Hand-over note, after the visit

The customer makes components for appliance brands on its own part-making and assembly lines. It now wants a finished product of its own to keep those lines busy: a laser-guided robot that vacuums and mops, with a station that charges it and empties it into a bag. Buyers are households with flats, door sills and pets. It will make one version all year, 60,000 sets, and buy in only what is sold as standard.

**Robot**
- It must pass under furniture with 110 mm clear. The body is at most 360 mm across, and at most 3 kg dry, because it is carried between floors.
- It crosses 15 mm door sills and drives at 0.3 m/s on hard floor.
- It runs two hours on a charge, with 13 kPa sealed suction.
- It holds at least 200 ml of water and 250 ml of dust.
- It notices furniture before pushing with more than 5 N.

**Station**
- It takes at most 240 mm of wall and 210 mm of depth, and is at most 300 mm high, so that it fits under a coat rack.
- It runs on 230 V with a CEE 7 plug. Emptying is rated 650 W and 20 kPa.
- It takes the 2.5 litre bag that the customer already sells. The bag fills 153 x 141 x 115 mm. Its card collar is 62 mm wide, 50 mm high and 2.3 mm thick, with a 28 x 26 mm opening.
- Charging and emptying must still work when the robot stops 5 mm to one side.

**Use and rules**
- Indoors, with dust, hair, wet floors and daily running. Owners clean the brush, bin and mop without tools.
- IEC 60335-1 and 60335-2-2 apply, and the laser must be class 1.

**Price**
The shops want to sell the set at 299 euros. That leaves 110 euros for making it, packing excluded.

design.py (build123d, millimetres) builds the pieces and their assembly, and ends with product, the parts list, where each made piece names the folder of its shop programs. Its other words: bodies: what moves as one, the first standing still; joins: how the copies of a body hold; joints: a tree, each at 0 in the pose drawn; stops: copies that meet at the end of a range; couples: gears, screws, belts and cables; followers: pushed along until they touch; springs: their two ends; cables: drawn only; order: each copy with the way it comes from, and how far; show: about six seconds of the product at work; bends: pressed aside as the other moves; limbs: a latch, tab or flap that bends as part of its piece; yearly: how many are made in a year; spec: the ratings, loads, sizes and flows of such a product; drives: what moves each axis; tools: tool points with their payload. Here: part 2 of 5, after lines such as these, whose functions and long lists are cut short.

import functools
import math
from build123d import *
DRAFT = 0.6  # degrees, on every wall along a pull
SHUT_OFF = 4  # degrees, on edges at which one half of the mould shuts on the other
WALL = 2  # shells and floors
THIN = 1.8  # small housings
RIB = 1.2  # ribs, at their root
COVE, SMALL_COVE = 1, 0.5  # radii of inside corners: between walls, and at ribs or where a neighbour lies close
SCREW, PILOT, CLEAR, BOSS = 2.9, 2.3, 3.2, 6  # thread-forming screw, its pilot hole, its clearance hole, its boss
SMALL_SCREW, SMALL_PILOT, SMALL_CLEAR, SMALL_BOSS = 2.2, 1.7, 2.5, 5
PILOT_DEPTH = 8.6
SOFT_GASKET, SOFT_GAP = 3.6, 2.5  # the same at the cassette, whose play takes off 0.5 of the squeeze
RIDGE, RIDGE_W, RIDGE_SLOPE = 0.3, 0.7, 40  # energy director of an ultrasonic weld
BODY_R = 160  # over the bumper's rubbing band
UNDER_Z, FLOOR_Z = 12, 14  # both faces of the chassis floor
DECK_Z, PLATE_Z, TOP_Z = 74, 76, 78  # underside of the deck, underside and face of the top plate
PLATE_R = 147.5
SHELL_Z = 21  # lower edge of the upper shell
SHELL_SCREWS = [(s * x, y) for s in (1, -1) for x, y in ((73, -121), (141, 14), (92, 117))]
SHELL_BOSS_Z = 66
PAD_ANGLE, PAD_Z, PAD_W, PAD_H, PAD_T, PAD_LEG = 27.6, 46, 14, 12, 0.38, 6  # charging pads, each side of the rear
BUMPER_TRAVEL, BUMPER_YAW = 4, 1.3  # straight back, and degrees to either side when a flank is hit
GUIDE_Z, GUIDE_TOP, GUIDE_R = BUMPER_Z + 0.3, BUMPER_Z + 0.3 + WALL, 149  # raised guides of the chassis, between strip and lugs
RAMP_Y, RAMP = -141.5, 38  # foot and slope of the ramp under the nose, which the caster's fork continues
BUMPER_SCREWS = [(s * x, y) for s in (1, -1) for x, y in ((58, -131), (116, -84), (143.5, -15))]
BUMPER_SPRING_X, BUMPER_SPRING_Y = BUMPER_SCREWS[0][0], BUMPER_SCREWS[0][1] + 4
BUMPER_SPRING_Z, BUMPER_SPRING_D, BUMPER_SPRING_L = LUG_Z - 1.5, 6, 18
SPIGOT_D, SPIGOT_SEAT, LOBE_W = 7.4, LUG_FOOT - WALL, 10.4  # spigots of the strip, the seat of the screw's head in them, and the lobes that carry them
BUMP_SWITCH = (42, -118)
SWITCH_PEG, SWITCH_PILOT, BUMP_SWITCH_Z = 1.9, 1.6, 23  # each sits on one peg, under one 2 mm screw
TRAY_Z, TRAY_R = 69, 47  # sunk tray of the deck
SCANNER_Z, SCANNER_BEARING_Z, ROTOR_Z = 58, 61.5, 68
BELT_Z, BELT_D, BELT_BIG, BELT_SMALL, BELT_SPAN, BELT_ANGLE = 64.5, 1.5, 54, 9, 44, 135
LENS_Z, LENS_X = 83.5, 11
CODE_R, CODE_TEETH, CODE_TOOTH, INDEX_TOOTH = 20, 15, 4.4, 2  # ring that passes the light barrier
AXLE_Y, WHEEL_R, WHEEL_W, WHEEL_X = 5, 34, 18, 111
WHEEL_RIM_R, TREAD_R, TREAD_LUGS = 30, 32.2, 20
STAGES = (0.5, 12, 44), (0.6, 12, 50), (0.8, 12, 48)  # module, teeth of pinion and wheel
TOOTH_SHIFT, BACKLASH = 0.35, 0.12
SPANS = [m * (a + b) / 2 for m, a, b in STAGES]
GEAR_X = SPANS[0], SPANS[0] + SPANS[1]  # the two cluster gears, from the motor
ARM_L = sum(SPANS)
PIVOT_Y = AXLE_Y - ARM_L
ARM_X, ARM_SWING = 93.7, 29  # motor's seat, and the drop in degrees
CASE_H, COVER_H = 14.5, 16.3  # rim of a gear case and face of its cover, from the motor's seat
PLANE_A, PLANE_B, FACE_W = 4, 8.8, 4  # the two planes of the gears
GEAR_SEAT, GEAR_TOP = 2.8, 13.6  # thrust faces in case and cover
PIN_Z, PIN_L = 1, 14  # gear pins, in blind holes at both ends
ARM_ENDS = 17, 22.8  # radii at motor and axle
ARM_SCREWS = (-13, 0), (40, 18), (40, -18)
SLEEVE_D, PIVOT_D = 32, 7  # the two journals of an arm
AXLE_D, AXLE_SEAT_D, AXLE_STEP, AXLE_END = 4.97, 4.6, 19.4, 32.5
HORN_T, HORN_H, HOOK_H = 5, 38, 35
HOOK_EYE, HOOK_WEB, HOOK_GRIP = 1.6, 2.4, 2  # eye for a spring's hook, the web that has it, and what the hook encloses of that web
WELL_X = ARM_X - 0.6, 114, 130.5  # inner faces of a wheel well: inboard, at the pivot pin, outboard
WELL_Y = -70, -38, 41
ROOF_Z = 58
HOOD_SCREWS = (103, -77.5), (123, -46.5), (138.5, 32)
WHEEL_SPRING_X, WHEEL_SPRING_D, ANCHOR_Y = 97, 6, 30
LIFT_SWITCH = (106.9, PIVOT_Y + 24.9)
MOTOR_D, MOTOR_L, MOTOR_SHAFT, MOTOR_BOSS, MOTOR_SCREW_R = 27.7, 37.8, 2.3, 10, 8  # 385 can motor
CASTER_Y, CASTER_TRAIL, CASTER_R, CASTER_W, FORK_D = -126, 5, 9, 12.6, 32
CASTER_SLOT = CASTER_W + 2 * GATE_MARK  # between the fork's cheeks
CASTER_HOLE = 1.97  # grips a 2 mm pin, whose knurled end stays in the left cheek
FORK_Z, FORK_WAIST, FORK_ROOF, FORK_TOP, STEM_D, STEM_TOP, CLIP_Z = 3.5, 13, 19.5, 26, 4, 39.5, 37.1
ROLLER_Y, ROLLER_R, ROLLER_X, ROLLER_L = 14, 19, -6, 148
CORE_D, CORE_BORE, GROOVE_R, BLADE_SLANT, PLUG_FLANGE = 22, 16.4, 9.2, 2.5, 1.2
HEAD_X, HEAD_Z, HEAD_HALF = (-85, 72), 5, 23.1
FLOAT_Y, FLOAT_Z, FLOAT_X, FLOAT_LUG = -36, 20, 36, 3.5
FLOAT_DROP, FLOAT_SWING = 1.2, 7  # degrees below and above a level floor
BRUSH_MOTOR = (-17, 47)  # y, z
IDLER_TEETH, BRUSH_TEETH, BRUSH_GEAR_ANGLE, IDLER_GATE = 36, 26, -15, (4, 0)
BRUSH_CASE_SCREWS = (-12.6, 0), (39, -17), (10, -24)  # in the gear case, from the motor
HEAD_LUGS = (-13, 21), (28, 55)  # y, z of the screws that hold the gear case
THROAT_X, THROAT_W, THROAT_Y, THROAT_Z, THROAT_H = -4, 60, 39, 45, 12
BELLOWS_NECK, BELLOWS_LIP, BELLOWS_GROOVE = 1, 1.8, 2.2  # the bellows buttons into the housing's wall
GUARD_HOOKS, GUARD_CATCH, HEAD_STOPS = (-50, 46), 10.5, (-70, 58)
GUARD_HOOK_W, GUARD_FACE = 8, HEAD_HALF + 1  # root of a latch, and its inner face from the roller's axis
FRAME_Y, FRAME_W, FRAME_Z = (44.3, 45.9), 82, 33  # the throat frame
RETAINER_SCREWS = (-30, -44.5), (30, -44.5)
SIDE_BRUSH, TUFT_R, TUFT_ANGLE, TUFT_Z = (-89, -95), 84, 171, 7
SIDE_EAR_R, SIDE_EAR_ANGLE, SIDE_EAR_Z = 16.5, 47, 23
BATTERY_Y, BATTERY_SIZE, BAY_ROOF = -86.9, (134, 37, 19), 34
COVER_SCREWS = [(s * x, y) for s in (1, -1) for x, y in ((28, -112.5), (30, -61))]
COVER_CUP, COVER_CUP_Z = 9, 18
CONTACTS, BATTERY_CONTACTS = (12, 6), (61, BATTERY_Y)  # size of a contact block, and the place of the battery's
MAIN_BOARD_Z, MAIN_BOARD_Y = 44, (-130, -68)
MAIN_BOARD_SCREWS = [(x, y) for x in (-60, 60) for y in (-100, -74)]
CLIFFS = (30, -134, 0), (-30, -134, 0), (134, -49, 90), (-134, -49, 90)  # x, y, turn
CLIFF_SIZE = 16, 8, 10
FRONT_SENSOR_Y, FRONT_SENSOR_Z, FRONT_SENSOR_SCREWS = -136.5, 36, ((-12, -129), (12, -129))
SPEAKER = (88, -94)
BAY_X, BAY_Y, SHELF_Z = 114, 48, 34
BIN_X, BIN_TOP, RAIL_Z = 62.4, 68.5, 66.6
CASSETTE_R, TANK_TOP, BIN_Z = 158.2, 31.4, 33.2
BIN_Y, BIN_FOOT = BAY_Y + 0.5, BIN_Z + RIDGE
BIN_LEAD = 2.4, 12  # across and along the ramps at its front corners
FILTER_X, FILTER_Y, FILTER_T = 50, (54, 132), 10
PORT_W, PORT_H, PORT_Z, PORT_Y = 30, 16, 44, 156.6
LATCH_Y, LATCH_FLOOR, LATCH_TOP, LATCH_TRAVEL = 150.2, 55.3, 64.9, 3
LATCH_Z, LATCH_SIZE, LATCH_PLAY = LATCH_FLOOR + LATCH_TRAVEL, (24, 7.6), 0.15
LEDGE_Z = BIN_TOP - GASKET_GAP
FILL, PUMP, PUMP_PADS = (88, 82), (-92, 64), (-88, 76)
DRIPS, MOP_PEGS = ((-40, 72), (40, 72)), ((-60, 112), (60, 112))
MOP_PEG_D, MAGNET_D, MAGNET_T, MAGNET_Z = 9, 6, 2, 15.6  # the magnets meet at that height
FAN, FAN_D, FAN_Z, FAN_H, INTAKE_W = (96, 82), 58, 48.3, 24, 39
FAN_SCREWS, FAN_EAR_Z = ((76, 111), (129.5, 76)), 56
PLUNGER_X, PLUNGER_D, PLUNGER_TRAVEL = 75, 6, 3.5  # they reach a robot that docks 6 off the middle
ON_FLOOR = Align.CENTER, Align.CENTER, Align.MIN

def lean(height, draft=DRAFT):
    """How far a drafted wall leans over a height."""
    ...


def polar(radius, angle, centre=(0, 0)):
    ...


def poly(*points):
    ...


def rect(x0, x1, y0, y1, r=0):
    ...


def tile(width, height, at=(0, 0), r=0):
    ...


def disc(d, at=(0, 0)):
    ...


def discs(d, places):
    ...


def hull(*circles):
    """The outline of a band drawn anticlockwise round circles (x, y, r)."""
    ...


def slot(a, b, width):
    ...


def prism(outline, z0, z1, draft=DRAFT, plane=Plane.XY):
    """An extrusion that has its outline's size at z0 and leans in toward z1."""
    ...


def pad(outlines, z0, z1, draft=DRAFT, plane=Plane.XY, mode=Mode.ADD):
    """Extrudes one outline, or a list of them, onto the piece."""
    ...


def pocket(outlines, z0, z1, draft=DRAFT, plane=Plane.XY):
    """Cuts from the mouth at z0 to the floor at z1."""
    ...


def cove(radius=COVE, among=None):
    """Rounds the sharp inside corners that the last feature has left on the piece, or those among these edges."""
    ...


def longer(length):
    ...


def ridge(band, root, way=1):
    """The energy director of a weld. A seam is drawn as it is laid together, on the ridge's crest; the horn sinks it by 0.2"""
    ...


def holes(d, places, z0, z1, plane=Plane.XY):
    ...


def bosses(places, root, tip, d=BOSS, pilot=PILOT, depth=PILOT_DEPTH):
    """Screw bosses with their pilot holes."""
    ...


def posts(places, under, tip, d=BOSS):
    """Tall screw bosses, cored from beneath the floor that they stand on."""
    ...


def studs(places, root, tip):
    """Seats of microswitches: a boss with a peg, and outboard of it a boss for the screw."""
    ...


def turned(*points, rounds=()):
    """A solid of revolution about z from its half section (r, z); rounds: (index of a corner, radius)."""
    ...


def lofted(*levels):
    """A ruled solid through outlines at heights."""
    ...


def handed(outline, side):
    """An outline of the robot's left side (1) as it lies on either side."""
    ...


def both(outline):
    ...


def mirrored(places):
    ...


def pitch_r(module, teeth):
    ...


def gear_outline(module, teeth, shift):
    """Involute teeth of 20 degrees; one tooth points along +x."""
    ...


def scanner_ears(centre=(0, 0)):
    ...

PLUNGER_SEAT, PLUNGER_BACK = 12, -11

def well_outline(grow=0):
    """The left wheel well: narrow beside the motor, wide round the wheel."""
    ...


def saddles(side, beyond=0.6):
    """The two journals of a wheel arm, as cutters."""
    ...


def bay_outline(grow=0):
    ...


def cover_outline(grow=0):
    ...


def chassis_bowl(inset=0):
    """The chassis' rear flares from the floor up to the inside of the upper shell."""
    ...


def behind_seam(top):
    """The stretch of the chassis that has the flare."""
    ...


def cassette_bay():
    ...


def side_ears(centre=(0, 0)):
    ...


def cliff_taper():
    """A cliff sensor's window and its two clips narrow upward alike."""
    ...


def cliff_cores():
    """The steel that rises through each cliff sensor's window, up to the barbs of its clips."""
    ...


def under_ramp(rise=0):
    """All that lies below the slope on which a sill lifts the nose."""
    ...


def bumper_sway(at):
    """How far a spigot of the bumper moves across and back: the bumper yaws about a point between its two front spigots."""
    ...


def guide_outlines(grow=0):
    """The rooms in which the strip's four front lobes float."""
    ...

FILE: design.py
def make_chassis():
    shelf_top, bay_top, rail_x = SHELF_Z + WALL, BAY_ROOF + THIN, BIN_X + 0.6
    caster, seat_y = (0, CASTER_Y), BUMPER_SPRING_Y + BUMPER_SPRING_L
    front_wall = disc(2 * PLATE_R) - disc(2 * PLATE_R - 5.2)
    with BuildPart() as chassis:
        # floor, and the walls that stand on it
        pad(tile(2 * BODY_R, 420), UNDER_Z, FLOOR_Z, 0)
        pad(rect(-BAY_X - WALL, BAY_X + WALL, BAY_Y - WALL, 200), FLOOR_Z, shelf_top)
        pad(both(well_outline(WALL)), WHEEL_R, FLOOR_Z, -DRAFT)
        pad(disc(FORK_D + 6, caster), FLOOR_Z, FORK_ROOF + 4.8)
        pad([room & disc(2 * GUIDE_R) for room in guide_outlines(THIN)], FLOOR_Z, GUIDE_TOP)
        pad(both(front_wall & rect(68, 105, -170, 0)), FLOOR_Z, DECK_Z - 0.5)
        cove(among=chassis.edges())
        add(chassis_bowl(), mode=Mode.INTERSECT)
        add((chassis_bowl() - chassis_bowl(WALL)) & behind_seam(SHELL_Z + 2))
        pocket(tile(2 * BUMPER_SCREWS[0][0], BODY_R, (0, -BODY_R)) - disc(2 * GUIDE_R), UNDER_Z, FLOOR_Z + COVE, 0)
        add(under_ramp(WALL / math.cos(math.radians(RAMP))) & prism(disc(2 * GUIDE_R), FLOOR_Z, GUIDE_TOP))

        # bay of the cassette, with the rails that it hangs on
        add(cassette_bay(), mode=Mode.SUBTRACT)
        cove(SMALL_COVE)
        pocket([rect(-rail_x, rail_x, BAY_Y + 0.3, 200), tile(THROAT_W + 12, 9, (THROAT_X, BAY_Y))], SHELF_Z, shelf_top, 0)
        rails = rect(-rail_x - 2.4, rail_x + 2.4, BAY_Y - 1.7, 139) - rect(-rail_x, rail_x, BAY_Y + 0.3, 200, COVE)
        rails -= [tile(THROAT_W + 12, 9, (THROAT_X, BAY_Y)), tile(9, INTAKE_W + 0.6, (rail_x, FAN[1]))]
        pad(rails, shelf_top, RAIL_Z)
        cove(among=chassis.edges(Select.LAST).filter_by(Axis.Y).filter_by(longer(10)))
        pocket([tile(CONTACTS[0] + 0.2, CONTACTS[1] + 0.2, PUMP_PADS), rect(BIN_X, DUCT_MOUTH, FAN[1] - INTAKE_W / 2 - 0.3, FAN[1] + INTAKE_W / 2 + 0.3)], SHELF_Z, shelf_top, 0)
        for side in (1, -1):  # slots of the throat frame
            edge = THROAT_X + side * FRAME_W / 2
            pad(rect(edge - side * 2.4, edge + side * 2.6, FRAME_Y[0] - 2.4, BAY_Y - 0.9), FLOOR_Z, FRAME_Z + 24)
            pocket(rect(edge - side * 3, edge + side * 0.4, FRAME_Y[0] - 0.28, FRAME_Y[1] + 0.5), FRAME_Z + 24, FRAME_Z)
        posts(FAN_SCREWS[:1], SHELF_Z, FAN_EAR_Z)
        posts(FAN_SCREWS[1:], UNDER_Z, FAN_EAR_Z)

        # wheel wells
        posts(mirrored(HOOD_SCREWS), UNDER_Z, WHEEL_R)
        pocket(both(well_outline()), WHEEL_R, UNDER_Z, -DRAFT)
        cove()
        add(saddles(1) + saddles(-1), mode=Mode.SUBTRACT)

        # opening and pivot of the brush head
        pocket(rect(HEAD_X[0] - 4, HEAD_X[1] + COVER_H + 1.4, ROLLER_Y - 27, ROLLER_Y + 27.5, 1), UNDER_Z, FLOOR_Z, 0)
        pad([rect(x0, x1, ROLLER_Y - 33, ROLLER_Y - 31.4) for x0, x1 in ((-91.5, -FLOAT_X - 3), (7 - FLOAT_X, FLOAT_X - 7), (FLOAT_X + 3, 91.5))], FLOOR_Z, FLOAT_Z + 2)
        cove(SMALL_COVE, chassis.edges(Select.LAST).filter_by(longer(20)))
        pad(both(rect(FLOAT_X + 0.3, FLOAT_X + 6.5, FLOAT_Y - 3.6, FLOAT_Y + 3.6)), FLOOR_Z, FLOAT_Z + 1.6)
        pocket(both(rect(FLOAT_X + 2, FLOAT_X + 4.8, FLOAT_Y - 1.8, FLOAT_Y + 1.8)), UNDER_Z, FLOAT_Z - 3.4)
        pocket(rect(-FLOAT_X - 4.2, FLOAT_X + 4.2, FLOAT_Y - 1.55, FLOAT_Y + 1.55), FLOAT_Z + 1.6, FLOAT_Z - 1.5, 0)
        bosses(RETAINER_SCREWS, FLOOR_Z, FLOAT_Z + 1.6, depth=8.4)

        # ribs between the battery bay and the brush head, under the wheel motors
        ribs = [rect(x - RIB / 2, x + RIB / 2, BATTERY_Y + 20.6, ROLLER_Y - 32) for x in (-66, -52, -16, 0, 16, 52, 66)]
        pad(ribs + [tile(2 * WELL_X[0] - WALL, RIB, (0, PIVOT_Y))], FLOOR_Z, FLOOR_Z + 3.5)

        # battery bay, which carries the main board
        pad(cover_outline(WALL), FLOOR_Z, FLOOR_Z + THIN, 0)
        pad([bay_outline(THIN)], FLOOR_Z, bay_top)
        pad(discs(COVER_CUP + 3.6, COVER_SCREWS), FLOOR_Z, COVER_CUP_Z + THIN)
        pad(discs(BOSS, COVER_SCREWS), COVER_CUP_Z, COVER_CUP_Z + PILOT_DEPTH + 1.5)
        pocket(cover_outline(0.2), UNDER_Z, FLOOR_Z, 0)
        pocket(bay_outline(), FLOOR_Z, BAY_ROOF)
        cove(SMALL_COVE, chassis.edges(Select.LAST).group_by(Axis.Z)[-1])
        pocket(discs(COVER_CUP + 0.4, COVER_SCREWS), FLOOR_Z, COVER_CUP_Z)
        holes(PILOT, COVER_SCREWS, COVER_CUP_Z, COVER_CUP_Z + PILOT_DEPTH)
        pocket(tile(CONTACTS[1] + 0.2, CONTACTS[0] + 0.2, BATTERY_CONTACTS), BAY_ROOF, bay_top, 0)
        bosses(MAIN_BOARD_SCREWS, bay_top, MAIN_BOARD_Z)

        # caster well
        pad(disc(13.6, caster), FORK_ROOF + 4, FORK_TOP + 2)
        pad(disc(8, caster), FORK_TOP, CLIP_Z - 0.15)
        bosses(FRONT_SENSOR_SCREWS, FORK_ROOF + 4, FRONT_SENSOR_Z, SMALL_BOSS, SMALL_PILOT, 6)
        pocket(disc(FORK_D + 2.4, caster), UNDER_Z, FORK_ROOF + 3)
        cove(among=chassis.edges(Select.LAST).group_by(Axis.Z)[-1])
        pocket(disc(10, caster), FORK_ROOF + 3, FORK_TOP)
        holes(STEM_D + 0.2, [caster], FORK_TOP, CLIP_Z)

        # bumper springs and switches
        for x in (-BUMPER_SPRING_X, BUMPER_SPRING_X):
            trough = rect(x - 5.2, x + 5.2, seat_y - 11.6, seat_y + 2) - rect(x - 3.15, x + 3.15, seat_y - 14, seat_y - 0.1)
            pad(trough, FLOOR_Z, BUMPER_SPRING_Z + 3)
            cove(SMALL_COVE, chassis.edges(Select.LAST).filter_by(longer(9)))
            pad(rect(x - 0.8, x + 0.8, seat_y - 11.6, seat_y + 1), FLOOR_Z, BUMPER_SPRING_Z - BUMPER_SPRING_D / 2)
        studs(mirrored([BUMP_SWITCH]), FLOOR_Z, BUMP_SWITCH_Z)

        # seats of side gearmotor, cliff sensors and speaker
        bosses(side_ears(SIDE_BRUSH), FLOOR_Z, SIDE_EAR_Z, SMALL_BOSS, SMALL_PILOT, 6)
        holes(10.4, [SIDE_BRUSH], UNDER_Z, FLOOR_Z)
        end, side, top = CLIFF_SIZE[0] / 2, CLIFF_SIZE[1] / 2, FLOOR_Z + CLIFF_SIZE[2]
        section = poly((end - 0.55, FLOOR_Z), (end + 1.5, FLOOR_Z), (end + 1.3, top + 2), (end + 0.4, top + 2), (end - 0.5, top + 0.5))
        clip = prism(section, -5, 5, 0, Plane.XZ) & cliff_taper()
        for x, y, turn in CLIFFS:
            pad([Pos(x, y) * Rot(0, 0, turn) * tile(14, 1.4, (0, way * (side + 0.8))) for way in (1, -1)], FLOOR_Z, FLOOR_Z + 3, 0)
            add([Pos(x, y) * Rot(0, 0, turn + a) * clip for a in (0, 180)])
        add(cliff_cores(), mode=Mode.SUBTRACT)
        pad(disc(31, SPEAKER) - disc(28.2, SPEAKER), FLOOR_Z, FLOOR_Z + 3, 0)
        holes(3, [SPEAKER] + [polar(r, a, SPEAKER) for r, step in ((5, 60), (9.6, 30)) for a in range(0, 360, step)], UNDER_Z, FLOOR_Z)

        # wells of the screws that hold the upper shell
        for k, at in enumerate(SHELL_SCREWS):
            foot = SHELF_Z if k % 3 == 2 else UNDER_Z
            pad(disc(10.4, at), foot + WALL, SHELL_BOSS_Z)
            if k % 3:  # the front ones lean on the front wall
                cove()
            pocket(disc(7.4, at), foot, SHELL_BOSS_Z - WALL)
        holes(CLEAR, SHELL_SCREWS, SHELL_BOSS_Z - WALL, SHELL_BOSS_Z)

        # ramp under the nose, and the bumper's guides: the front slots stop it backward, the wide ones forward
        add(under_ramp(), mode=Mode.SUBTRACT)
        pocket(guide_outlines(), GUIDE_Z, UNDER_Z, -SHUT_OFF)
        cove(SMALL_COVE, chassis.edges(Select.LAST).filter_by(GeomType.LINE).filter_by(longer(7)))
        (front_x, front_y), (side_x, side_y), (end_x, end_y) = BUMPER_SCREWS[:3]
        across, back = (way + SPIGOT_D / 2 + 0.4 for way in bumper_sway((side_x, side_y)))
        pocket(both(slot((front_x, front_y), (front_x, front_y + BUMPER_TRAVEL - 0.3), SPIGOT_D + 0.6)), GUIDE_Z, GUIDE_TOP, 0)
        pocket(both(rect(side_x - across, side_x + across, side_y - SPIGOT_D / 2, side_y + back, 2)), GUIDE_Z, GUIDE_TOP, 0)
        pocket(both(slot((end_x, end_y), (BODY_R, end_y), LOBE_W + 0.8)), UNDER_Z, FLOOR_Z, 0)
    return chassis.part


def make_battery_cover():
    with BuildPart() as cover:
        pad(cover_outline(), UNDER_Z, FLOOR_Z, 0)
        pad(discs(COVER_CUP, COVER_SCREWS), FLOOR_Z, COVER_CUP_Z)
        pocket(discs(BOSS + 0.4, COVER_SCREWS), UNDER_Z, COVER_CUP_Z - THIN)
        holes(CLEAR, COVER_SCREWS, UNDER_Z, COVER_CUP_Z)
    return cover.part


def make_battery_pad():
    with BuildPart() as cushion:
        pad(tile(100, 24, r=3), 0, 1.5, 0)
    return cushion.part


def make_pivot_retainer():
    with BuildPart() as retainer:
        with BuildSketch():
            add(rect(-FLOAT_X - 6.5, FLOAT_X + 6.5, FLOAT_Y - 12, FLOAT_Y + 3.6, 1))
            add(rect(-FLOAT_X - 0.3, FLOAT_X + 0.3, FLOAT_Y - 5, FLOAT_Y + 9), mode=Mode.SUBTRACT)
            add(discs(CLEAR, RETAINER_SCREWS), mode=Mode.SUBTRACT)
        extrude(amount=WALL)
    return retainer.part


def make_charging_pad(tabs=90):
    """A stamped pad, face along z; its legs pass through the shell and their tabs are bent over behind it."""
    bend, half, depth = PAD_T, PAD_H / 2, WALL + 0.3
    with BuildPart() as contact:
        with BuildSketch(Plane.YZ):
            with BuildLine():
                ends = [(half + 2.6, -depth - bend / 2), (half - bend / 2, -depth - bend / 2)] if tabs else [(half - bend / 2, -depth - 2.73)]
                path = ends + [(half - bend / 2, bend / 2)]
                FilletPolyline(*path, *[(-y, z) for y, z in path[::-1]], radius=1.5 * bend)
                offset(amount=bend / 2, side=Side.BOTH, kind=Kind.INTERSECTION)
            make_face()
        extrude(amount=PAD_LEG / 2, both=True)
        pad(tile(PAD_W, PAD_H - 6 * bend, r=1), 0, bend, 0)
    return contact.part


# Wheel modules: z of an arm points outboard from the motor's seat, x toward the axle

def arm_outline(inset=0):
    return hull((0, 0, ARM_ENDS[0] - inset), (ARM_L, 0, ARM_ENDS[1] - inset))


def gear_case(outline, screws, pins):
    """The tub that carries a 385 motor, and pins (place, diameter) for its gears."""
    pad(outline(), CASE_H, 0)
    pocket(outline(THIN), CASE_H, WALL)
    cove()
    bosses(screws, WALL, CASE_H, SMALL_BOSS - 0.2, SMALL_PILOT, 6)
    pad([disc(d + 3.4, at) for at, d in pins], WALL, GEAR_SEAT, 0)
    pocket([disc(d + 0.1, at) for at, d in pins], GEAR_SEAT, PIN_Z, 0)
    pocket([disc(MOTOR_BOSS + 0.1)] + discs(2.8, MOTOR_SCREWS), 0, WALL, 0)


def gear_cover(outline, screws, pins):
    pad(outline(), CASE_H, COVER_H, 0)
    pad([disc(d + 3.4, at) for at, d in pins], CASE_H, GEAR_TOP, 0)
    pocket([disc(d + 0.1, at) for at, d in pins], GEAR_TOP, PIN_Z + PIN_L + 0.2, 0)
    holes(SMALL_CLEAR, screws, CASE_H, COVER_H)


MOTOR_SCREWS = (0, MOTOR_SCREW_R), (0, -MOTOR_SCREW_R)
ARM_PINS = ((GEAR_X[0], 0), 2), ((GEAR_X[1], 0), 3)
BUSH_D, BUSH_L, BUSH_Z = 9, 4, (1, 14)  # sintered bushes 5 x 9 x 4, each shut in between a shoulder and the gear
BUSH_SEAT = BUSH_D - 0.09


def horn_notches(side):
    """They leave a web at the horn's end, which has the eye for the spring's hook."""
    notch, middle = rect(-HORN_T, HORN_T, side * (HOOK_H - 1), side * (HORN_H + 1)), WHEEL_SPRING_X - ARM_X
    return [prism(notch, middle + HOOK_WEB / 2, CASE_H, -SHUT_OFF), prism(notch, 0, middle - HOOK_WEB / 2)]


def make_wheel_arm(side=1):
    with BuildPart() as arm:
        gear_case(arm_outline, ARM_SCREWS, ARM_PINS)
        pad(disc(SLEEVE_D) - disc(MOTOR_D + 0.6), 0, -6)  # journal round the motor
        cove(SMALL_COVE, arm.edges(Select.LAST).filter_by(GeomType.CIRCLE).sort_by(SortBy.RADIUS)[:2])
        pad(disc(BUSH_D + 3.6, (ARM_L, 0)), WALL, BUSH_Z[0] + BUSH_L)
        holes(BUSH_SEAT, [(ARM_L, 0)], BUSH_Z[0], CASE_H)
        pocket(disc(BUSH_D + 0.3, (ARM_L, 0)), BUSH_Z[0] + BUSH_L, BUSH_Z[0] + 2.9)  # leads the bush in
        holes(6, [(ARM_L, 0)], 0, WALL)
        pad(rect(-HORN_T / 2, HORN_T / 2, side * (ARM_ENDS[0] - 1), side * HORN_H), CASE_H, 0)  # horn for spring, stops and switch
        cove()
        add(horn_notches(side), mode=Mode.SUBTRACT)
        holes(HOOK_EYE, [(HORN_T / 2 - HOOK_GRIP - HOOK_EYE / 2, side * HOOK_H)], 0, CASE_H)
    return arm.part


def make_arm_cover():
    shoulder, bush_top = WELL_X[1] - ARM_X - 0.3, BUSH_Z[1] + BUSH_L
    with BuildPart() as cover:
        gear_cover(arm_outline, ARM_SCREWS, ARM_PINS)
        pad(disc(BUSH_D + 3.6, (ARM_L, 0)), BUSH_Z[1], bush_top + 1)
        holes(BUSH_SEAT, [(ARM_L, 0)], GEAR_TOP, bush_top)
        holes(6, [(ARM_L, 0)], bush_top, bush_top + 1)
        pad(disc(PIVOT_D + 2), COVER_H, shoulder)
        pad(disc(PIVOT_D), shoulder, shoulder + WALL + 0.3, 0)  # outer journal
        pocket(disc(PIVOT_D - 3), CASE_H, shoulder + 0.6)
    return cover.part


def make_pinion():
    module, teeth, _ = STAGES[0]
    with BuildPart() as pinion:
        pad(gear_outline(module, teeth, TOOTH_SHIFT), PLANE_A - 0.8, PLANE_A + FACE_W + 0.6, 0)
        holes(MOTOR_SHAFT - 0.04, [(0, 0)], 0, CASE_H)
    return pinion.part


def gear_wheel(module, teeth, z, hub, web_up=True):
    """A toothed rim on a web, cored from one face."""
    pad(gear_outline(module, teeth, -TOOTH_SHIFT), z, z + FACE_W, 0)
    mouth = z if web_up else z + FACE_W
    pocket(disc(module * teeth - 9 * module) - disc(hub), mouth, z + FACE_W / 2, 0)


def make_first_cluster():
    with BuildPart() as gear:
        gear_wheel(STAGES[0][0], STAGES[0][2], PLANE_A, 5.4)
        pad(gear_outline(*STAGES[1][:2], TOOTH_SHIFT), PLANE_A + FACE_W, GEAR_TOP - 0.2, 0)
        pad(disc(5.4), GEAR_SEAT + 0.1, PLANE_A, 0)
        holes(2.15, [(0, 0)], 0, CASE_H)
    return gear.part


def make_second_cluster():
    with BuildPart() as gear:
        gear_wheel(STAGES[1][0], STAGES[1][2], PLANE_B, 6.6, False)
        pad(gear_outline(*STAGES[2][:2], TOOTH_SHIFT), GEAR_SEAT + 0.1, PLANE_B, 0)
        pad(disc(6.6), PLANE_B + FACE_W, GEAR_TOP - 0.2, 0)
        holes(3.15, [(0, 0)], 0, CASE_H)
    return gear.part


def make_output_gear():
    module, _, teeth = STAGES[2]
    low, high = PLANE_A - 0.8, PLANE_A + FACE_W + 0.2
    with BuildPart() as gear:
        pad(gear_outline(module, teeth, -TOOTH_SHIFT), low, high, 0)
        pocket(disc(module * teeth - 9 * module), low, high - 2.4, 0)
        pad(disc(9), high, BUSH_Z[1] - 0.2)
        pad(disc(9), high - 2.4, BUSH_Z[0] + BUSH_L + 0.2, 0)
        holes(AXLE_D - 0.06, [(0, 0)], 0, CASE_H)
    return gear.part


AXLE_SECTION = (0, 0.3), (AXLE_D / 2 - 0.3, 0.3), (AXLE_D / 2, 0.6), (AXLE_D / 2, AXLE_STEP - 0.4), (AXLE_SEAT_D / 2, AXLE_STEP), (AXLE_SEAT_D / 2, AXLE_END - 0.5), (AXLE_SEAT_D / 2 - 0.3, AXLE_END), (0, AXLE_END)
HUB_Z = WHEEL_X - ARM_X


def make_axle():
    with BuildPart() as axle:
        add(turned(*AXLE_SECTION))
    return axle.part


def make_wheel():
    face = HUB_Z + WHEEL_W
    with BuildPart() as wheel:
        pad(disc(2 * WHEEL_RIM_R), HUB_Z, face)
        pocket(disc(2 * WHEEL_RIM_R - 2 * WALL), HUB_Z, face - WALL)
        pad(disc(8.6), face - WALL, AXLE_STEP)
        cove(among=wheel.edges())
        pad([slot(polar(3, a), polar(WHEEL_RIM_R - 2, a), 1.4) for a in range(0, 360, 60)], face - WALL, AXLE_STEP + 3)
        cove(SMALL_COVE, wheel.edges(Select.LAST).filter_by(longer(8)))
        pocket(disc(AXLE_SEAT_D + 0.16), AXLE_STEP, AXLE_END - 6.2)  # leads the axle in
        holes(AXLE_SEAT_D - 0.06, [(0, 0)], AXLE_STEP, AXLE_END + 0.3)
    return wheel.part


def make_tyre():
    """Two rows of lugs, staggered by half a pitch."""
    middle, pitch = HUB_Z + WHEEL_W / 2, 360 / TREAD_LUGS
    with BuildPart() as tyre:
        for end, turn in ((HUB_Z, 0), (HUB_Z + WHEEL_W, pitch / 2)):
            with BuildSketch() as tread:
                Circle(WHEEL_R)
                with PolarLocations(WHEEL_R, TREAD_LUGS, turn):
                    Rectangle(2 * (WHEEL_R - TREAD_R), 3.6, mode=Mode.SUBTRACT)
            pad(tread.sketch, middle, end)
        pocket(disc(2 * WHEEL_RIM_R), HUB_Z, HUB_Z + WHEEL_W)
    return tyre.part


ANCHOR_EYE = ANCHOR_Y + HOOK_GRIP + HOOK_EYE / 2, WHEEL_R + HOOK_H


def make_wheel_hood(side=1):
    top, horn_end = ROOF_Z + THIN, PIVOT_Y + (HORN_T / 2 + (ROOF_Z + THIN - WHEEL_R) * math.sin(math.radians(ARM_SWING))) / math.cos(math.radians(ARM_SWING))

    def arch(grow):
        drum = prism(disc(2 * (WHEEL_R + 2 + grow), (AXLE_Y, WHEEL_R)), -140, 140, 0, Plane.YZ)
        drum &= prism(handed(rect(WHEEL_X - 1.2 - grow, WELL_X[2] + grow, -60, 60), side), WHEEL_R, DECK_Z)
        return drum.fillet(COVE + grow, drum.edges().filter_by(GeomType.ELLIPSE)) & prism(tile(400, 200), ROOF_Z - 2 * COVE, DECK_Z, 0)

    ears = [slot(at, to, BOSS + 1) for at, to in zip(HOOD_SCREWS, ((HOOD_SCREWS[0][0], WELL_Y[0]), (WELL_X[1], WELL_Y[1] - 6), (WELL_X[2], HOOD_SCREWS[2][1])))]
    with BuildPart() as hood:
        pad(handed(well_outline(WALL), side), WHEEL_R, top)
        cove()
        add(arch(THIN))
        pad([handed(ear, side) for ear in ears], WHEEL_R, WHEEL_R + WALL, 0)
        pocket(handed(well_outline(), side), WHEEL_R, ROOF_Z)
        cove()
        add([arch(0), *saddles(side)], mode=Mode.SUBTRACT)
        holes(CLEAR, [(side * x, y) for x, y in HOOD_SCREWS], WHEEL_R, WHEEL_R + WALL)
        pocket(handed(rect(WELL_X[0] + 0.3, ARM_X + CASE_H + 0.6, PIVOT_Y - HORN_T / 2, horn_end), side), ROOF_Z - COVE, top, 0)  # its ends stop the horn
        pad(handed(rect(WHEEL_SPRING_X - 3.5, WHEEL_SPRING_X + 3.5, ANCHOR_Y, ANCHOR_Y + 3.4), side), top, WHEEL_R + HOOK_H - 2)
        pad(handed(rect(WHEEL_SPRING_X - HOOK_WEB / 2, WHEEL_SPRING_X + HOOK_WEB / 2, ANCHOR_Y, ANCHOR_Y + 9), side), top, WHEEL_R + HORN_H)  # web for the spring's hook
        holes(HOOK_EYE, [ANCHOR_EYE], side * (WHEEL_SPRING_X - HOOK_WEB), side * (WHEEL_SPRING_X + HOOK_WEB), Plane.YZ)
        studs([(side * LIFT_SWITCH[0], LIFT_SWITCH[1])], top - 5.2, top)
    return hood.part


def coil(d, wire, length):
    with BuildPart() as spring:
        Cylinder(d / 2, length, align=ON_FLOOR)
        Cylinder(d / 2 - wire, length, align=ON_FLOOR, mode=Mode.SUBTRACT)
    return spring.part


# outside diameter, wire, fitted length
WHEEL_SPRING = WHEEL_SPRING_D, 0.8, ANCHOR_Y - PIVOT_Y - HORN_T / 2  # from web to web; its hooks reach on into the eyes
BUMPER_SPRING = BUMPER_SPRING_D, 0.4, BUMPER_SPRING_L
LATCH_SPRING = 5, 0.4, 8
PLUNGER_SPRING = 7, 0.5, PLUNGER_SEAT - PLUNGER_TRAVEL - PLUNGER_BACK - 4.5


def make_wheel_spring():
    return coil(*WHEEL_SPRING)


def make_bumper_spring():
    return coil(*BUMPER_SPRING)


# Caster

def make_caster_fork():
    with BuildPart() as fork:
        add(turned((0, FORK_Z), (FORK_D / 2 - 3, FORK_Z), (FORK_D / 2, FORK_WAIST), (FORK_D / 2 - 0.15, FORK_ROOF + WALL), (0, FORK_ROOF + WALL)))
        pad(disc(8), FORK_ROOF + WALL, FORK_TOP)
        room = turned((0, FORK_Z), (FORK_D / 2 - 4.2, FORK_Z), (FORK_D / 2 - 4.4, FORK_ROOF), (0, FORK_ROOF))
        add(room - prism(tile(CASTER_SLOT + 4.2, 40), FORK_ROOF, FORK_Z), mode=Mode.SUBTRACT)  # cored beside the cheeks
        pocket(tile(CASTER_SLOT, FORK_D) & disc(FORK_D - 2.6), FORK_Z, FORK_ROOF)
        pocket(rect(-CASTER_SLOT / 2, CASTER_SLOT / 2, 0, FORK_D), FORK_Z, FORK_WAIST)
        add(Pos(0, -CASTER_Y) * under_ramp(), mode=Mode.SUBTRACT)  # the leading ends of the cheeks are skids
        holes(STEM_D - 0.06, [(0, 0)], FORK_ROOF, FORK_TOP)
        holes(CASTER_HOLE, [(CASTER_TRAIL, CASTER_R)], -20, 20, Plane.YZ)
    return fork.part


def make_caster_roller():
    half = CASTER_W / 2
    with BuildPart() as roller:
        with BuildSketch(Plane.XZ):
            with BuildLine():
                ThreePointArc((CASTER_R - 1.4, -half + 0.4), (CASTER_R, 0), (CASTER_R - 1.4, half - 0.4))
                upper = [(CASTER_R - 1.4, half - 0.4), (CASTER_R - 2.8, half - 0.4), (CASTER_R - 3, 1), (3, 1), (2.8, half), (1.1, half)]
                Polyline(*upper, *[(r, -z) for r, z in upper[::-1]])
            make_face()
        revolve(axis=Axis.Z)
    return roller.part


def make_caster_stem():
    r = STEM_D / 2
    with BuildPart() as stem:
        add(turned((0, FORK_ROOF), (r - 0.3, FORK_ROOF), (r, FORK_ROOF + 0.3), (r, STEM_TOP - 0.3), (r - 0.3, STEM_TOP), (0, STEM_TOP)))
        pocket(disc(6) - disc(3.2), CLIP_Z, CLIP_Z + 0.65, 0)  # for a DIN 6799 3.2 clip
    return stem.part


# Brush head

def between(a, ra, b, rb):
    """The point that lies ra from a and rb from b, left of the line from a to b."""
    d = math.dist(a, b)
    return polar(ra, math.degrees(math.atan2(b[1] - a[1], b[0] - a[0]) + math.acos((ra * ra + d * d - rb * rb) / (2 * ra * d))), a)


def bearing_of(a, b):
    return math.degrees(math.atan2(b[1] - a[1], b[0] - a[0]))


BRUSH_OUT = ROLLER_Y - BRUSH_MOTOR[0], ROLLER_R - BRUSH_MOTOR[1]
BRUSH_CLUSTER = polar(SPANS[0], BRUSH_GEAR_ANGLE)
BRUSH_IDLER = between(BRUSH_CLUSTER, pitch_r(STAGES[1][0], STAGES[1][1] + IDLER_TEETH), BRUSH_OUT, pitch_r(STAGES[1][0], IDLER_TEETH + BRUSH_TEETH))
BRUSH_PINS = (BRUSH_CLUSTER, 2), (BRUSH_IDLER, 2)
HEAD_EARS = [(y - BRUSH_MOTOR[0], z - BRUSH_MOTOR[1]) for y, z in HEAD_LUGS]
HEAD_TOP = THROAT_Z + THROAT_H / 2 + 4
HEAD_STOP_Z = FLOAT_Z + polar(35 - FLOAT_Y, FLOAT_SWING)[1] + polar(HEAD_TOP - FLOAT_Z, FLOAT_SWING)[0] + 0.5
HEAD_REST_Z = FLOOR_Z + (BAY_Y - 3.4 - FLOAT_Y) * math.sin(math.radians(FLOAT_DROP))
CORE_L = ROLLER_L - 2 * PLUG_FLANGE
SQUARE, STUB_D = 6.5, 7  # drive of the roller, and its gear's outer journal
CAP_FLANGE, FELT_T, ROLLER_TILT = 1.1, 2, 12


def brush_case_outline(inset=0):
    return hull((0, 0, 15.4 - inset), (*BRUSH_OUT, 13 - inset), (*BRUSH_IDLER, 14.2 - inset), (*BRUSH_CLUSTER, 14.4 - inset))


def tunnel(grow):
    """The arch round the roller."""
    half = HEAD_HALF - THIN + grow
    solid = prism(rect(HEAD_X[0] + THIN - grow, HEAD_X[1] - THIN + 1.3 * grow, ROLLER_Y - half, ROLLER_Y + half), HEAD_Z, 2 * ROLLER_R + 2 + grow)
    return solid.fillet(half - 1.2, solid.edges().filter_by(Axis.X).group_by(Axis.Z)[-1])


def chimney(grow):
    return prism(rect(THROAT_X - THROAT_W / 2 - 2.6 - grow, THROAT_X + THROAT_W / 2 + 2.6 + grow, ROLLER_Y + 4 - grow, THROAT_Y - THIN + 1.3 * grow), HEAD_Z, HEAD_TOP - THIN + grow)


def float_arms():
    return both(rect(FLOAT_X - FLOAT_LUG, FLOAT_X, FLOAT_Y - 5, ROLLER_Y - 19))

def make_brush_housing():
    arms = hull((FLOAT_Y, FLOAT_Z, 4), (ROLLER_Y - HEAD_HALF - 1, FLOAT_Z, 4))
    with BuildPart() as housing:
        add([tunnel(THIN), chimney(THIN)])
        cove()
        add([(prism(arm, FLOAT_Z, FLOAT_Z + 4) + prism(arm, FLOAT_Z, FLOAT_Z - 4)) & prism(arms, -50, 50, 0, Plane.YZ) for arm in float_arms()])
        pad([tile(9, 1.6, (x, ROLLER_Y + s * HEAD_HALF)) for x in GUARD_HOOKS for s in (1, -1)], HEAD_Z, HEAD_Z + GUARD_CATCH)  # catches of the guard
        pad([rect(x - 4, x + 4, ROLLER_Y + HEAD_HALF - 1, BAY_Y - 3.4) for x in HEAD_STOPS], HEAD_REST_Z, HEAD_REST_Z + WALL, 0)  # lower stops, on the chassis
        (front_y, front_z), (top_y, top_z) = HEAD_LUGS
        pad(rect(HEAD_X[1] - 8, HEAD_X[1] + 1, front_y - 2.4, ROLLER_Y - 18), front_z - 2.2, front_z + 2.2)
        pad(rect(HEAD_X[1] - 8, HEAD_X[1] + 1, top_y - 2.4, top_y + 2.4), 30, top_z + 2.2)
        add([tunnel(0), chimney(0)], mode=Mode.SUBTRACT)
        cove(SMALL_COVE)
        pocket(rect(HEAD_X[1], 90, -50, 50), 0, 80, 0)  # flat seat of the gear case
        pocket(rect(-50, 50, THROAT_Y, 50), HEAD_Z + 28, 80, 0)  # flat seat of the bellows
        pocket(Pos(THROAT_X, THROAT_Z) * throat_outline(BELLOWS_NECK), -THROAT_Y, 4 - THROAT_Y, 0, Plane.XZ)
        holes(3.2, [(FLOAT_Y, FLOAT_Z)], -50, 50, Plane.YZ)
        holes(SMALL_PILOT, HEAD_LUGS, HEAD_X[1], HEAD_X[1] - 6, Plane.YZ)
        holes(11, [(ROLLER_Y, ROLLER_R)], HEAD_X[1], HEAD_X[1] - 4, Plane.YZ)
        pocket(Pos(ROLLER_Y, ROLLER_R) * cap_outline(0.15), HEAD_X[0] - 1, HEAD_X[0] + 3, 0, Plane.YZ)
    return housing.part


def cap_outline(grow=0):
    """The bearing cap's key in the housing's end wall: round on top, with a foot on the guard."""
    foot = HEAD_Z - ROLLER_R - 6 * grow
    return hull((0, 0, 6 + grow), (-6, foot + 0.6, 0.6 + grow), (6, foot + 0.6, 0.6 + grow))


def make_roller_cap():
    """z points outboard from the inner face of the end wall."""
    with BuildPart() as cap:
        pad(cap_outline(), 0, THIN + 0.3, 0)
        pad(disc(20), -CAP_FLANGE, 0, 0)
        pad(disc(9.4), 0, THIN + 2.5)
        holes(5.94, [(0, 0)], -CAP_FLANGE, 4 - CAP_FLANGE)
    return cap.part


def make_brush_case():
    with BuildPart() as case:
        pad([slot(at, BRUSH_CLUSTER, 6) for at in HEAD_EARS], 0, WALL, 0)
        gear_case(brush_case_outline, BRUSH_CASE_SCREWS, BRUSH_PINS)
        holes(SMALL_CLEAR, HEAD_EARS, 0, WALL)
        holes(9.2, [BRUSH_OUT], 0, WALL)
    return case.part


def make_brush_cover():
    with BuildPart() as cover:
        gear_cover(brush_case_outline, BRUSH_CASE_SCREWS, BRUSH_PINS)
        pad(disc(STUB_D + 3.4, BRUSH_OUT), CASE_H, GEAR_TOP, 0)
        holes(STUB_D + 0.2, [BRUSH_OUT], GEAR_TOP, COVER_H)
    return cover.part


def make_idler():
    with BuildPart() as gear:
        gear_wheel(STAGES[1][0], IDLER_TEETH, PLANE_B, 5, False)
        pad(disc(5), PLANE_B, GEAR_SEAT + 0.1)
        pad(disc(5), PLANE_B + FACE_W, GEAR_TOP - 0.2, 0)
        pad(slot((0, 0), IDLER_GATE, 2), PLANE_B + FACE_W / 2, GEAR_TOP - 0.2, 0)  # carries the gate, clear of the thrust pad
        holes(2.15, [(0, 0)], 0, CASE_H)
    return gear.part


def make_brush_gear():
    with BuildPart() as gear:
        pad(gear_outline(STAGES[1][0], BRUSH_TEETH, TOOTH_SHIFT), PLANE_B, PLANE_B + FACE_W, 0)
        pad(disc(STUB_D + 2), PLANE_B + FACE_W, GEAR_TOP - 0.2, 0)
        pad(disc(STUB_D), GEAR_TOP - 0.2, COVER_H, 0)  # journal in the cover
        pad(disc(10.4), PLANE_B, WALL + 0.2)
        pad(disc(9), WALL + 0.2, -2.2)  # journal in the case
        pad(tile(SQUARE, SQUARE, r=0.4), -2.2, -7.6)
        pad(tile(SQUARE - 0.15, SQUARE - 0.15, r=0.5), -7.6, -9.6, ROLLER_TILT)  # the roller rocks on this crown when it is taken out
        pocket(disc(4), COVER_H, -1)
        holes(2.2, [(0, 0)], -9.6, -2.5)
    return gear.part


def make_roller_core():
    """A tube along x with a web in its middle, and four slanted grooves for blades and bristles."""
    half, bore = CORE_L / 2 - RIDGE, CORE_BORE / 2
    groove = prism(Rot(0, 0, BLADE_SLANT) * tile(CORE_L + 2, 2.05), GROOVE_R, CORE_D, 0)
    with BuildPart() as core:
        pad(disc(CORE_D), -half, half, 0, Plane.YZ)
        for side in (1, -1):
            add(Plane.YZ * turned((0, side * half), (bore, side * half), (bore, side * (half - 3)), (bore - lean(half), side), (0, side)), mode=Mode.SUBTRACT)
        add([groove.rotate(Axis.X, a) for a in range(0, 360, 90)], mode=Mode.SUBTRACT)
    return core.part


def make_roller_plug():
    """Closes either end of the core: a square socket for the drive, and under it a seat for the idle pin."""
    with BuildPart() as plug:
        pad(disc(CORE_D), 0, PLUG_FLANGE, 0)
        ridge(disc(CORE_BORE + 0.3 + 2 * RIDGE_W) - disc(CORE_BORE + 0.3), 0, -1)
        pad(disc(CORE_BORE - 0.15) - disc(CORE_BORE - 3.4), 0, -3, 0)
        pad(tile(SQUARE + 3.4, SQUARE + 3.4, r=2.2), 0, -7.6)
        pad(disc(6.4), -7.6, -12.8)
        pocket(tile(SQUARE + 0.15, SQUARE + 0.15, r=0.4), PLUG_FLANGE, -6)
        pocket(tile(SQUARE + 1.3, SQUARE + 1.3, r=1), PLUG_FLANGE, -1.6, ROLLER_TILT)
        holes(2.97, [(0, 0)], -6, -11.5)
    return plug.part


def strip_top(x):
    """The edge of a slanted strip, trimmed to the roller's round."""
    return x, math.sqrt(ROLLER_R ** 2 - (abs(x) * math.sin(math.radians(BLADE_SLANT)) + 1) ** 2) - GROOVE_R


def make_roller_blade():
    end = CORE_L / 2 - 1
    with BuildPart() as blade:
        pad(poly((-end, 0), (end, 0), *[strip_top(k * end) for k in (1, 0.5, 0, -0.5, -1)]), -1, 1, 0)
    return blade.part


def make_bristle_strip():
    with BuildPart() as strip:
        pad(rect(1 - CORE_L / 2, CORE_L / 2 - 1, 0, 2.4), -1, 1, 0)
        pad([poly((x - 1.2, 2), (x + 1.2, 2), strip_top(x + 2.2), strip_top(x - 2.2)) for x in range(-66, 67, 6)], -0.8, 0.8, 0)
    return strip.part


def make_felt_washer():
    with BuildPart() as washer:
        pad(disc(18) - disc(10.6), 0, FELT_T, 0)
    return washer.part


def guard_windows(into_latch=0):
    """One under the barb of each latch, and as wide as its root."""
    return [rect(x - GUARD_HOOK_W / 2, x + GUARD_HOOK_W / 2, ROLLER_Y + s * (GUARD_FACE - THIN), ROLLER_Y + s * (GUARD_FACE + into_latch)) for x in GUARD_HOOKS for s in (1, -1)]


def make_brush_guard():
    under, face = HEAD_Z - WALL, GUARD_FACE
    with BuildPart() as guard:
        with BuildSketch(Plane.XY.offset(under)):
            add(rect(HEAD_X[0] - 1, HEAD_X[1] - 0.2, ROLLER_Y - face - 1.6, ROLLER_Y + face + 1.6, 2))
            add(tile(ROLLER_L - 1, 30, (ROLLER_X, ROLLER_Y), 2), mode=Mode.SUBTRACT)
            add(guard_windows(), mode=Mode.SUBTRACT)
        extrude(amount=WALL)
        ends = HEAD_X[0] + THIN + 0.9, HEAD_X[1] - THIN - 0.9
        pad([tile(1.4, 3.4, (x, ROLLER_Y + s * 18.8)) for x in ends for s in (1, -1)], HEAD_Z, HEAD_Z + 2.5, 0)  # locate it in the housing's mouth
        catch = HEAD_Z + GUARD_CATCH
        for s in (1, -1):  # four latches, whose ramps let go at a firm pull
            section = [(face, HEAD_Z), (face + 1.3, HEAD_Z), (face + 1.1, catch + 3), (face + 0.2, catch + 3), (face - 0.85, catch + 0.8), (face - 0.85, catch + 0.4), (face - 0.15, catch - 0.05)]
            hook = prism(poly(*[(ROLLER_Y + s * y, z) for y, z in section]), -90, 90, 0, Plane.YZ)
            add([hook & prism(tile(GUARD_HOOK_W, 90, (x, ROLLER_Y)), HEAD_Z, catch + 3, SHUT_OFF) for x in GUARD_HOOKS])
    return guard.part


def make_guard_lip():
    with BuildPart() as lip:
        pad(tile(ROLLER_L - 6, 4.6, r=0.6), 0, 1, 0)
    return lip.part


def throat_outline(grow=0):
    return tile(THROAT_W + 2 * grow, THROAT_H + 2 * grow, r=2 + grow)


BELLOWS_L = FRAME_Y[0] - THROAT_Y


def bellows_form(*levels):
    """A solid that is symmetric about the fold, from (grow, z) of its front half."""
    return lofted(*[(throat_outline(grow), z) for grow, z in (*levels, *((grow, BELLOWS_L - z) for grow, z in levels[::-1]))])


def bellows_core():
    return bellows_form((0, 0), (0, 0.7), (7.2, 2.45))


def make_bellows():
    """One fold, 16 long when spread, of which the head's float takes 13; z points to the rear."""
    with BuildPart() as bellows:
        add(bellows_form((2.6, 0), (2.6, 0.4), (8.2, 1.75)))
        pad(throat_outline(BELLOWS_NECK), 0, -BELLOWS_GROOVE, 0)
        add(lofted((throat_outline(BELLOWS_LIP), -BELLOWS_GROOVE), (throat_outline(BELLOWS_LIP), -BELLOWS_GROOVE - 0.6), (throat_outline(BELLOWS_NECK), -BELLOWS_GROOVE - 1.6)))
        add(bellows_core(), mode=Mode.SUBTRACT)
        pocket(throat_outline(), 0, -BELLOWS_GROOVE - 2, 0)
    return bellows.part


FRAME_COLLAR = BIN_Y + 0.25 - SOFT_GAP - FRAME_Y[0]


def make_throat_frame():
    """Drops into slots of the chassis, between bellows and bin; z points to the rear, y down."""
    with BuildPart() as frame:
        pad(rect(-FRAME_W / 2, FRAME_W / 2, THROAT_Z - DECK_Z + 0.2, THROAT_Z - FRAME_Z, 1), 0, FRAME_Y[1] - FRAME_Y[0], 0)
        pad(throat_outline(4), 0, FRAME_COLLAR, 0)
        pocket(throat_outline(), 0, FRAME_COLLAR, 0)
    return frame.part


def make_throat_gasket():
    with BuildPart() as gasket:
        pad(throat_outline(4) - throat_outline(), 0, SOFT_GASKET, 0)
    return gasket.part


# Side brush

TUFT_ROOT, SLEEVE_END = 16, 32
SIDE_SQUARE, SIDE_SHAFT_Z = 5, 7.2


def make_tuft():
    length, droop = TUFT_R - SLEEVE_END, math.degrees(math.atan2(TUFT_Z - 0.82, TUFT_R - SLEEVE_END))
    with BuildPart() as tuft:
        pad(disc(3.2, (0, TUFT_Z)), TUFT_ROOT, SLEEVE_END + 3, 0, Plane.YZ)
        fan = poly((0, -1.3), (20, -2.2), (length, -6.5), (length, 6.5), (20, 2.2), (0, 1.3))
        fan -= [poly((24, y * 0.4), (length + 1, y - 0.3), (length + 1, y + 0.3)) for y in (-3.9, -1.3, 1.3, 3.9)]
        add(Pos(SLEEVE_END + 0.5, 0, TUFT_Z) * Rot(0, droop, 0) * prism(fan, -0.85, 0.85, 0))
    return tuft.part


def make_side_brush():
    with BuildPart() as hub:
        add(turned((0, TUFT_Z - 3.2), (7, TUFT_Z - 3.2), (11, TUFT_Z - 1.4), (11, TUFT_Z + 1.4), (6, UNDER_Z - 0.6), (0, UNDER_Z - 0.6)))
        with PolarLocations(0, 3):
            pad(disc(5.2, (0, TUFT_Z)), 8, SLEEVE_END, 0, Plane.YZ)
            holes(3.2, [(0, TUFT_Z)], TUFT_ROOT, SLEEVE_END, Plane.YZ)
        pocket(tile(SIDE_SQUARE + 0.2, SIDE_SQUARE + 0.2), UNDER_Z, SIDE_SHAFT_Z)
        holes(5, [(0, 0)], 0, SIDE_SHAFT_Z - 1.6)
        holes(2.3, [(0, 0)], 0, UNDER_Z)
        pocket([slot(polar(7.2, a + 38), polar(7.2, a + 82), 3.2) for a in (0, 120, 240)], UNDER_Z, TUFT_Z - 0.6)  # cored
    return hub.part


# Scanner, about its own axis

SCANNER_MOTOR = polar(BELT_SPAN, BELT_ANGLE)
SCANNER_MOTOR_SCREWS = [polar(8.5, BELT_ANGLE + a, SCANNER_MOTOR) for a in (90, -90)]
BARRIER = polar(CODE_R, -45)
HOOD_POSTS = (0, -19), (0, 19)  # across the lenses
SCANNER_TOP, GROOVE = 91, 1.4  # the second is the radius of the belt's grooves


def make_scanner_base():
    plate_top = SCANNER_Z + WALL
    with BuildPart() as base:
        pad(hull((0, 0, 31), (*SCANNER_MOTOR, 14)), SCANNER_Z, plate_top, 0)
        pad([slot((0, 0), at, 10) for at in scanner_ears()], SCANNER_Z, plate_top, 0)
        bosses(scanner_ears(), plate_top, TRAY_Z, depth=7)
        pad(disc(19.6), plate_top, SCANNER_BEARING_Z)
        pad(disc(16.9), SCANNER_BEARING_Z, SCANNER_BEARING_Z + 4.8)  # seat of a 6803 bearing, with play for its adhesive
        pocket(disc(13.4), SCANNER_Z, SCANNER_BEARING_Z + 4.8)
        pocket([disc(6.1, SCANNER_MOTOR), Pos(*BARRIER) * Rot(0, 0, -45) * tile(7.2, 4.2)] + discs(2.2, SCANNER_MOTOR_SCREWS), SCANNER_Z, plate_top, 0)
    return base.part


def make_scanner_rotor():
    r, top, pitch = BELT_BIG / 2, ROTOR_Z + WALL, 360 / CODE_TEETH
    with BuildPart() as rotor:
        add(turned((9.6, top), (9.5, ROTOR_Z), (11.5, ROTOR_Z), (11.6, SCANNER_BEARING_Z + 5), (13.05, SCANNER_BEARING_Z + 5), (13.1, SCANNER_BEARING_Z),
                   (14.7, SCANNER_BEARING_Z), (14.8, ROTOR_Z), (r - 2.6, ROTOR_Z), (r - 2.5, SCANNER_BEARING_Z), (r + 0.5, SCANNER_BEARING_Z), (r + 0.6, ROTOR_Z), (r + 0.6, top), rounds=[(7, COVE), (8, COVE)]))
        with Locations((0, 0, BELT_Z)):
            Torus(r + GROOVE - BELT_D / 2, GROOVE, mode=Mode.SUBTRACT)
        with PolarLocations(CODE_R, CODE_TEETH - 1, pitch, 360 - pitch):  # teeth that pass the light barrier
            pad(tile(1.4, CODE_TOOTH), ROTOR_Z, SCANNER_BEARING_Z + 1.5)
        pad(tile(1.4, INDEX_TOOTH, (CODE_R, 0)), ROTOR_Z, SCANNER_BEARING_Z + 1.5)  # the narrow one, under the lenses, marks the zero of the scan
        bosses(HOOD_POSTS, top, SCANNER_TOP - 1.6, SMALL_BOSS, SMALL_PILOT, 6)
        pad(disc(2 * r - 3.9) - disc(2 * r - 6.5), top, top + 1.5, 0)  # centres the hood
    return rotor.part


def make_scanner_hood():
    foot = ROTOR_Z + WALL
    with BuildPart() as hood:
        pad(disc(BELT_BIG), foot, SCANNER_TOP)
        fillet(hood.edges().group_by(Axis.Z)[-1], 1.5)
        pocket(disc(BELT_BIG - 3.2), foot, SCANNER_TOP - 1.6)
        cove()
        holes(SMALL_CLEAR, HOOD_POSTS, foot, SCANNER_TOP)
        pocket(discs(7.4, [(y, LENS_Z) for y in (-LENS_X, LENS_X)]), 30, 18, plane=Plane.YZ)
    return hood.part


def make_scanner_pulley():
    r = BELT_SMALL / 2
    with BuildPart() as pulley:
        add(turned((0.98, BELT_Z - 3), (r + 0.6, BELT_Z - 3), (r + 0.6, BELT_Z + 2), (0.98, BELT_Z + 2)))
        with Locations((0, 0, BELT_Z)):
            Torus(r + GROOVE - BELT_D / 2, GROOVE, mode=Mode.SUBTRACT)
    return pulley.part


# Cassette of tank and bin

def tank_outline(inset=0):
    return rect(0.7 + inset - BAY_X, BAY_X - 0.7 - inset, BAY_Y + 0.25 + inset, 200) & disc(2 * (CASSETTE_R - inset))


def bin_outline(inset=0):
    """The ramps at its front corners lead it between the rails and onto the fan duct's gasket."""
    left = (BIN_X - BIN_LEAD[0] - inset, BIN_Y + inset), (BIN_X - inset, BIN_Y + BIN_LEAD[1] + inset), (BIN_X - inset, 200)
    return poly(*left, *[(-x, y) for x, y in left[::-1]]) & disc(2 * (CASSETTE_R - inset))


def bin_wall(inset):
    """Its outline, flattened behind the emptying flap."""
    return bin_outline(inset) & rect(-70, 70, 0, PORT_Y + 0.2 - inset)


def bin_room():
    return prism(bin_wall(THIN), BIN_Z, LEDGE_Z - THIN)


def bin_rebate(inset=0):
    return rect(2 + inset - BIN_X, BIN_X - 2 - inset, BIN_Y + 4.5 + inset, LATCH_Y - 5.9 - inset, 4.2 - inset)


def hook_strip(hook, width, near, far):
    """An outline at one of the lid's hooks, from near to far out of its recess."""
    x, y, way = hook
    return rect(x - width / 2, x + width / 2, y + way * near, y + way * far)


PUMP_WALL = -64, 83  # the dry well's corner
HOSE_D, HOSE_YS, HOSE_Z = 3, (PUMP[1] - 4, PUMP[1] + 4), UNDER_Z + THIN + 11


def hose_tongue():
    """A tongue of the lid fills this notch down to the middle of the hoses; its sloping sides wedge in and weld as a shear joint."""
    foot, top = (HOSE_YS[1] - PUMP[1] + 2.6 + rise * math.tan(math.radians(30)) for rise in (0, TANK_TOP - HOSE_Z))
    section = poly((PUMP[1] - foot, HOSE_Z), (PUMP[1] + foot, HOSE_Z), (PUMP[1] + top, TANK_TOP), (PUMP[1] - top, TANK_TOP))
    return prism(section, -100, 0, 0, Plane.YZ) & prism(tile(THIN + 0.6, 40, (PUMP_WALL[0] - THIN / 2, PUMP[1])), TANK_TOP, HOSE_Z)


def dry_well(inset):
    """The corner of the tank that the pump's well takes, from the wet face of its wall."""
    return rect(-130, PUMP_WALL[0] - inset, 0, PUMP_WALL[1] - inset)


def hose_glands():
    """Tank and lid each have half of these holes, which squeeze the hoses tight."""
    holes(HOSE_D - 0.4, [(y, HOSE_Z) for y in HOSE_YS], PUMP_WALL[0] - 3, PUMP_WALL[0] + 1, Plane.YZ)


def make_tank():
    floor, rim = UNDER_Z + THIN, TANK_TOP - RIDGE
    near, far = (THIN - RIDGE_W) / 2, (THIN + RIDGE_W) / 2
    with BuildPart() as tank:
        pad(tank_outline(), rim, UNDER_Z)
        chamfer(tank.edges().group_by(Axis.Z)[0], 1)
        pocket(tank_outline(THIN), rim, floor)
        pad((dry_well(0) - dry_well(THIN)) & tank_outline(0.7), floor, rim)
        pad([rect(x - 0.8, x + 0.8, 88, 128) for x in (-24, 24)], floor, rim)  # baffles
        cove(among=tank.edges())
        ridge(tank_outline(near) - (tank_outline(far) - (dry_well(near) - dry_well(far))), rim)
        holes(2, [(PUMP[0], PUMP[1] + 12)], UNDER_Z, floor)  # drains the well
        add(hose_tongue(), mode=Mode.SUBTRACT)
        hose_glands()
        pad([tile(1.6, 18, (PUMP[0] + x, PUMP[1])) for x in (-10, 8)], floor, floor + 3, 0)  # the pump's bed
        pad([disc(5.6, DRIPS[0]), disc(2.4, DRIPS[1])], floor, floor + 3, 0)  # the outlets: a socket for the tee, and a nipple
        holes(2.36, DRIPS[:1], floor, floor + 3)
        holes(1, DRIPS, UNDER_Z, floor + 3)
        pad(discs(MOP_PEG_D + 3.6, MOP_PEGS), floor, MAGNET_Z + MAGNET_T + 1.4)
        pocket(discs(MOP_PEG_D + 0.5, MOP_PEGS), UNDER_Z, MAGNET_Z)
        holes(MAGNET_D + 0.15, MOP_PEGS, MAGNET_Z, MAGNET_Z + MAGNET_T)
    return tank.part


def clean_side(near, far):
    """Bands under the two walls that part the clean air from the dirt, before and behind the filter."""
    x, y = FILTER_X - 7, FILTER_Y[1] + 2.2
    return [rect(x + near, x + far, 0, FILTER_Y[0] + 2.6), rect(x + near, 70, y - far, y - near)]


def make_tank_lid():
    with BuildPart() as lid:
        pad(tank_outline(), TANK_TOP, BIN_Z, 0)
        pad([disc(25, FILL), slot(FILL, (FILL[0], FILL[1] + 18), 13)], TANK_TOP, TANK_TOP - WALL, 0)
        pad(disc(19, FILL), TANK_TOP - WALL, TANK_TOP - 4, 0)
        pad([rect(x - 0.7, x + 0.7, 88, 104) for x in (THIN + 1.8 - BAY_X, BAY_X - THIN - 1.8)] + [rect(-50, 50, BAY_Y + 2.3, BAY_Y + 3.7)], TANK_TOP, TANK_TOP - WALL, 0)  # locate it for welding
        add(hose_tongue())
        hose_glands()
        pad((bin_outline(THIN + 0.15) - bin_outline(THIN + 1.35)) & rect(-BIN_X, FILTER_X - 10, 0, LATCH_Y), BIN_Z, BIN_Z + 1.2, 0)  # locates the bin for welding
        ridge(bin_wall(0.75) - (bin_wall(0.75 + RIDGE_W) - clean_side(0.55, 0.55 + RIDGE_W)), BIN_Z)
        lead = poly((BAY_Y, BIN_Z - 1.1), (BAY_Y + 4, BIN_Z), (BAY_Y, BIN_Z))
        pocket(lead, PUMP_PADS[0] - CONTACTS[0] / 2 - 1, PUMP_PADS[0] + CONTACTS[0] / 2 + 1, 0, Plane.YZ)  # lifts the sprung contacts
        pocket([disc(22, FILL), slot(FILL, (FILL[0], FILL[1] + 18), 10)], BIN_Z, BIN_Z - WALL, 0)
        holes(1, [(FILL[0], FILL[1] - 20)], TANK_TOP, BIN_Z)  # lets air in as the pump draws
        holes(15, [FILL], BIN_Z, TANK_TOP - 4)
        pocket(tile(CONTACTS[0] + 2.2, CONTACTS[1] + 0.2, PUMP_PADS), TANK_TOP, BIN_Z, 0)
    return lid.part


def make_fill_plug():
    with BuildPart() as plug:
        add(turned((0, 0), (10.5, 0), (10.5, -WALL), (7.85, -WALL), (7.85, -5.9), (8.2, -6.3), (7, -7.6), (5.6, -7.6), (5.4, -WALL), (0, -WALL)))
        pad(slot((0, 8), (0, 13), 8), 0, -WALL, 0)  # pull tab
    return plug.part


def latch_outline(grow=0):
    return tile(LATCH_SIZE[0] + 2 * grow, LATCH_SIZE[1] + 2 * grow, (0, LATCH_Y), 1 + grow)
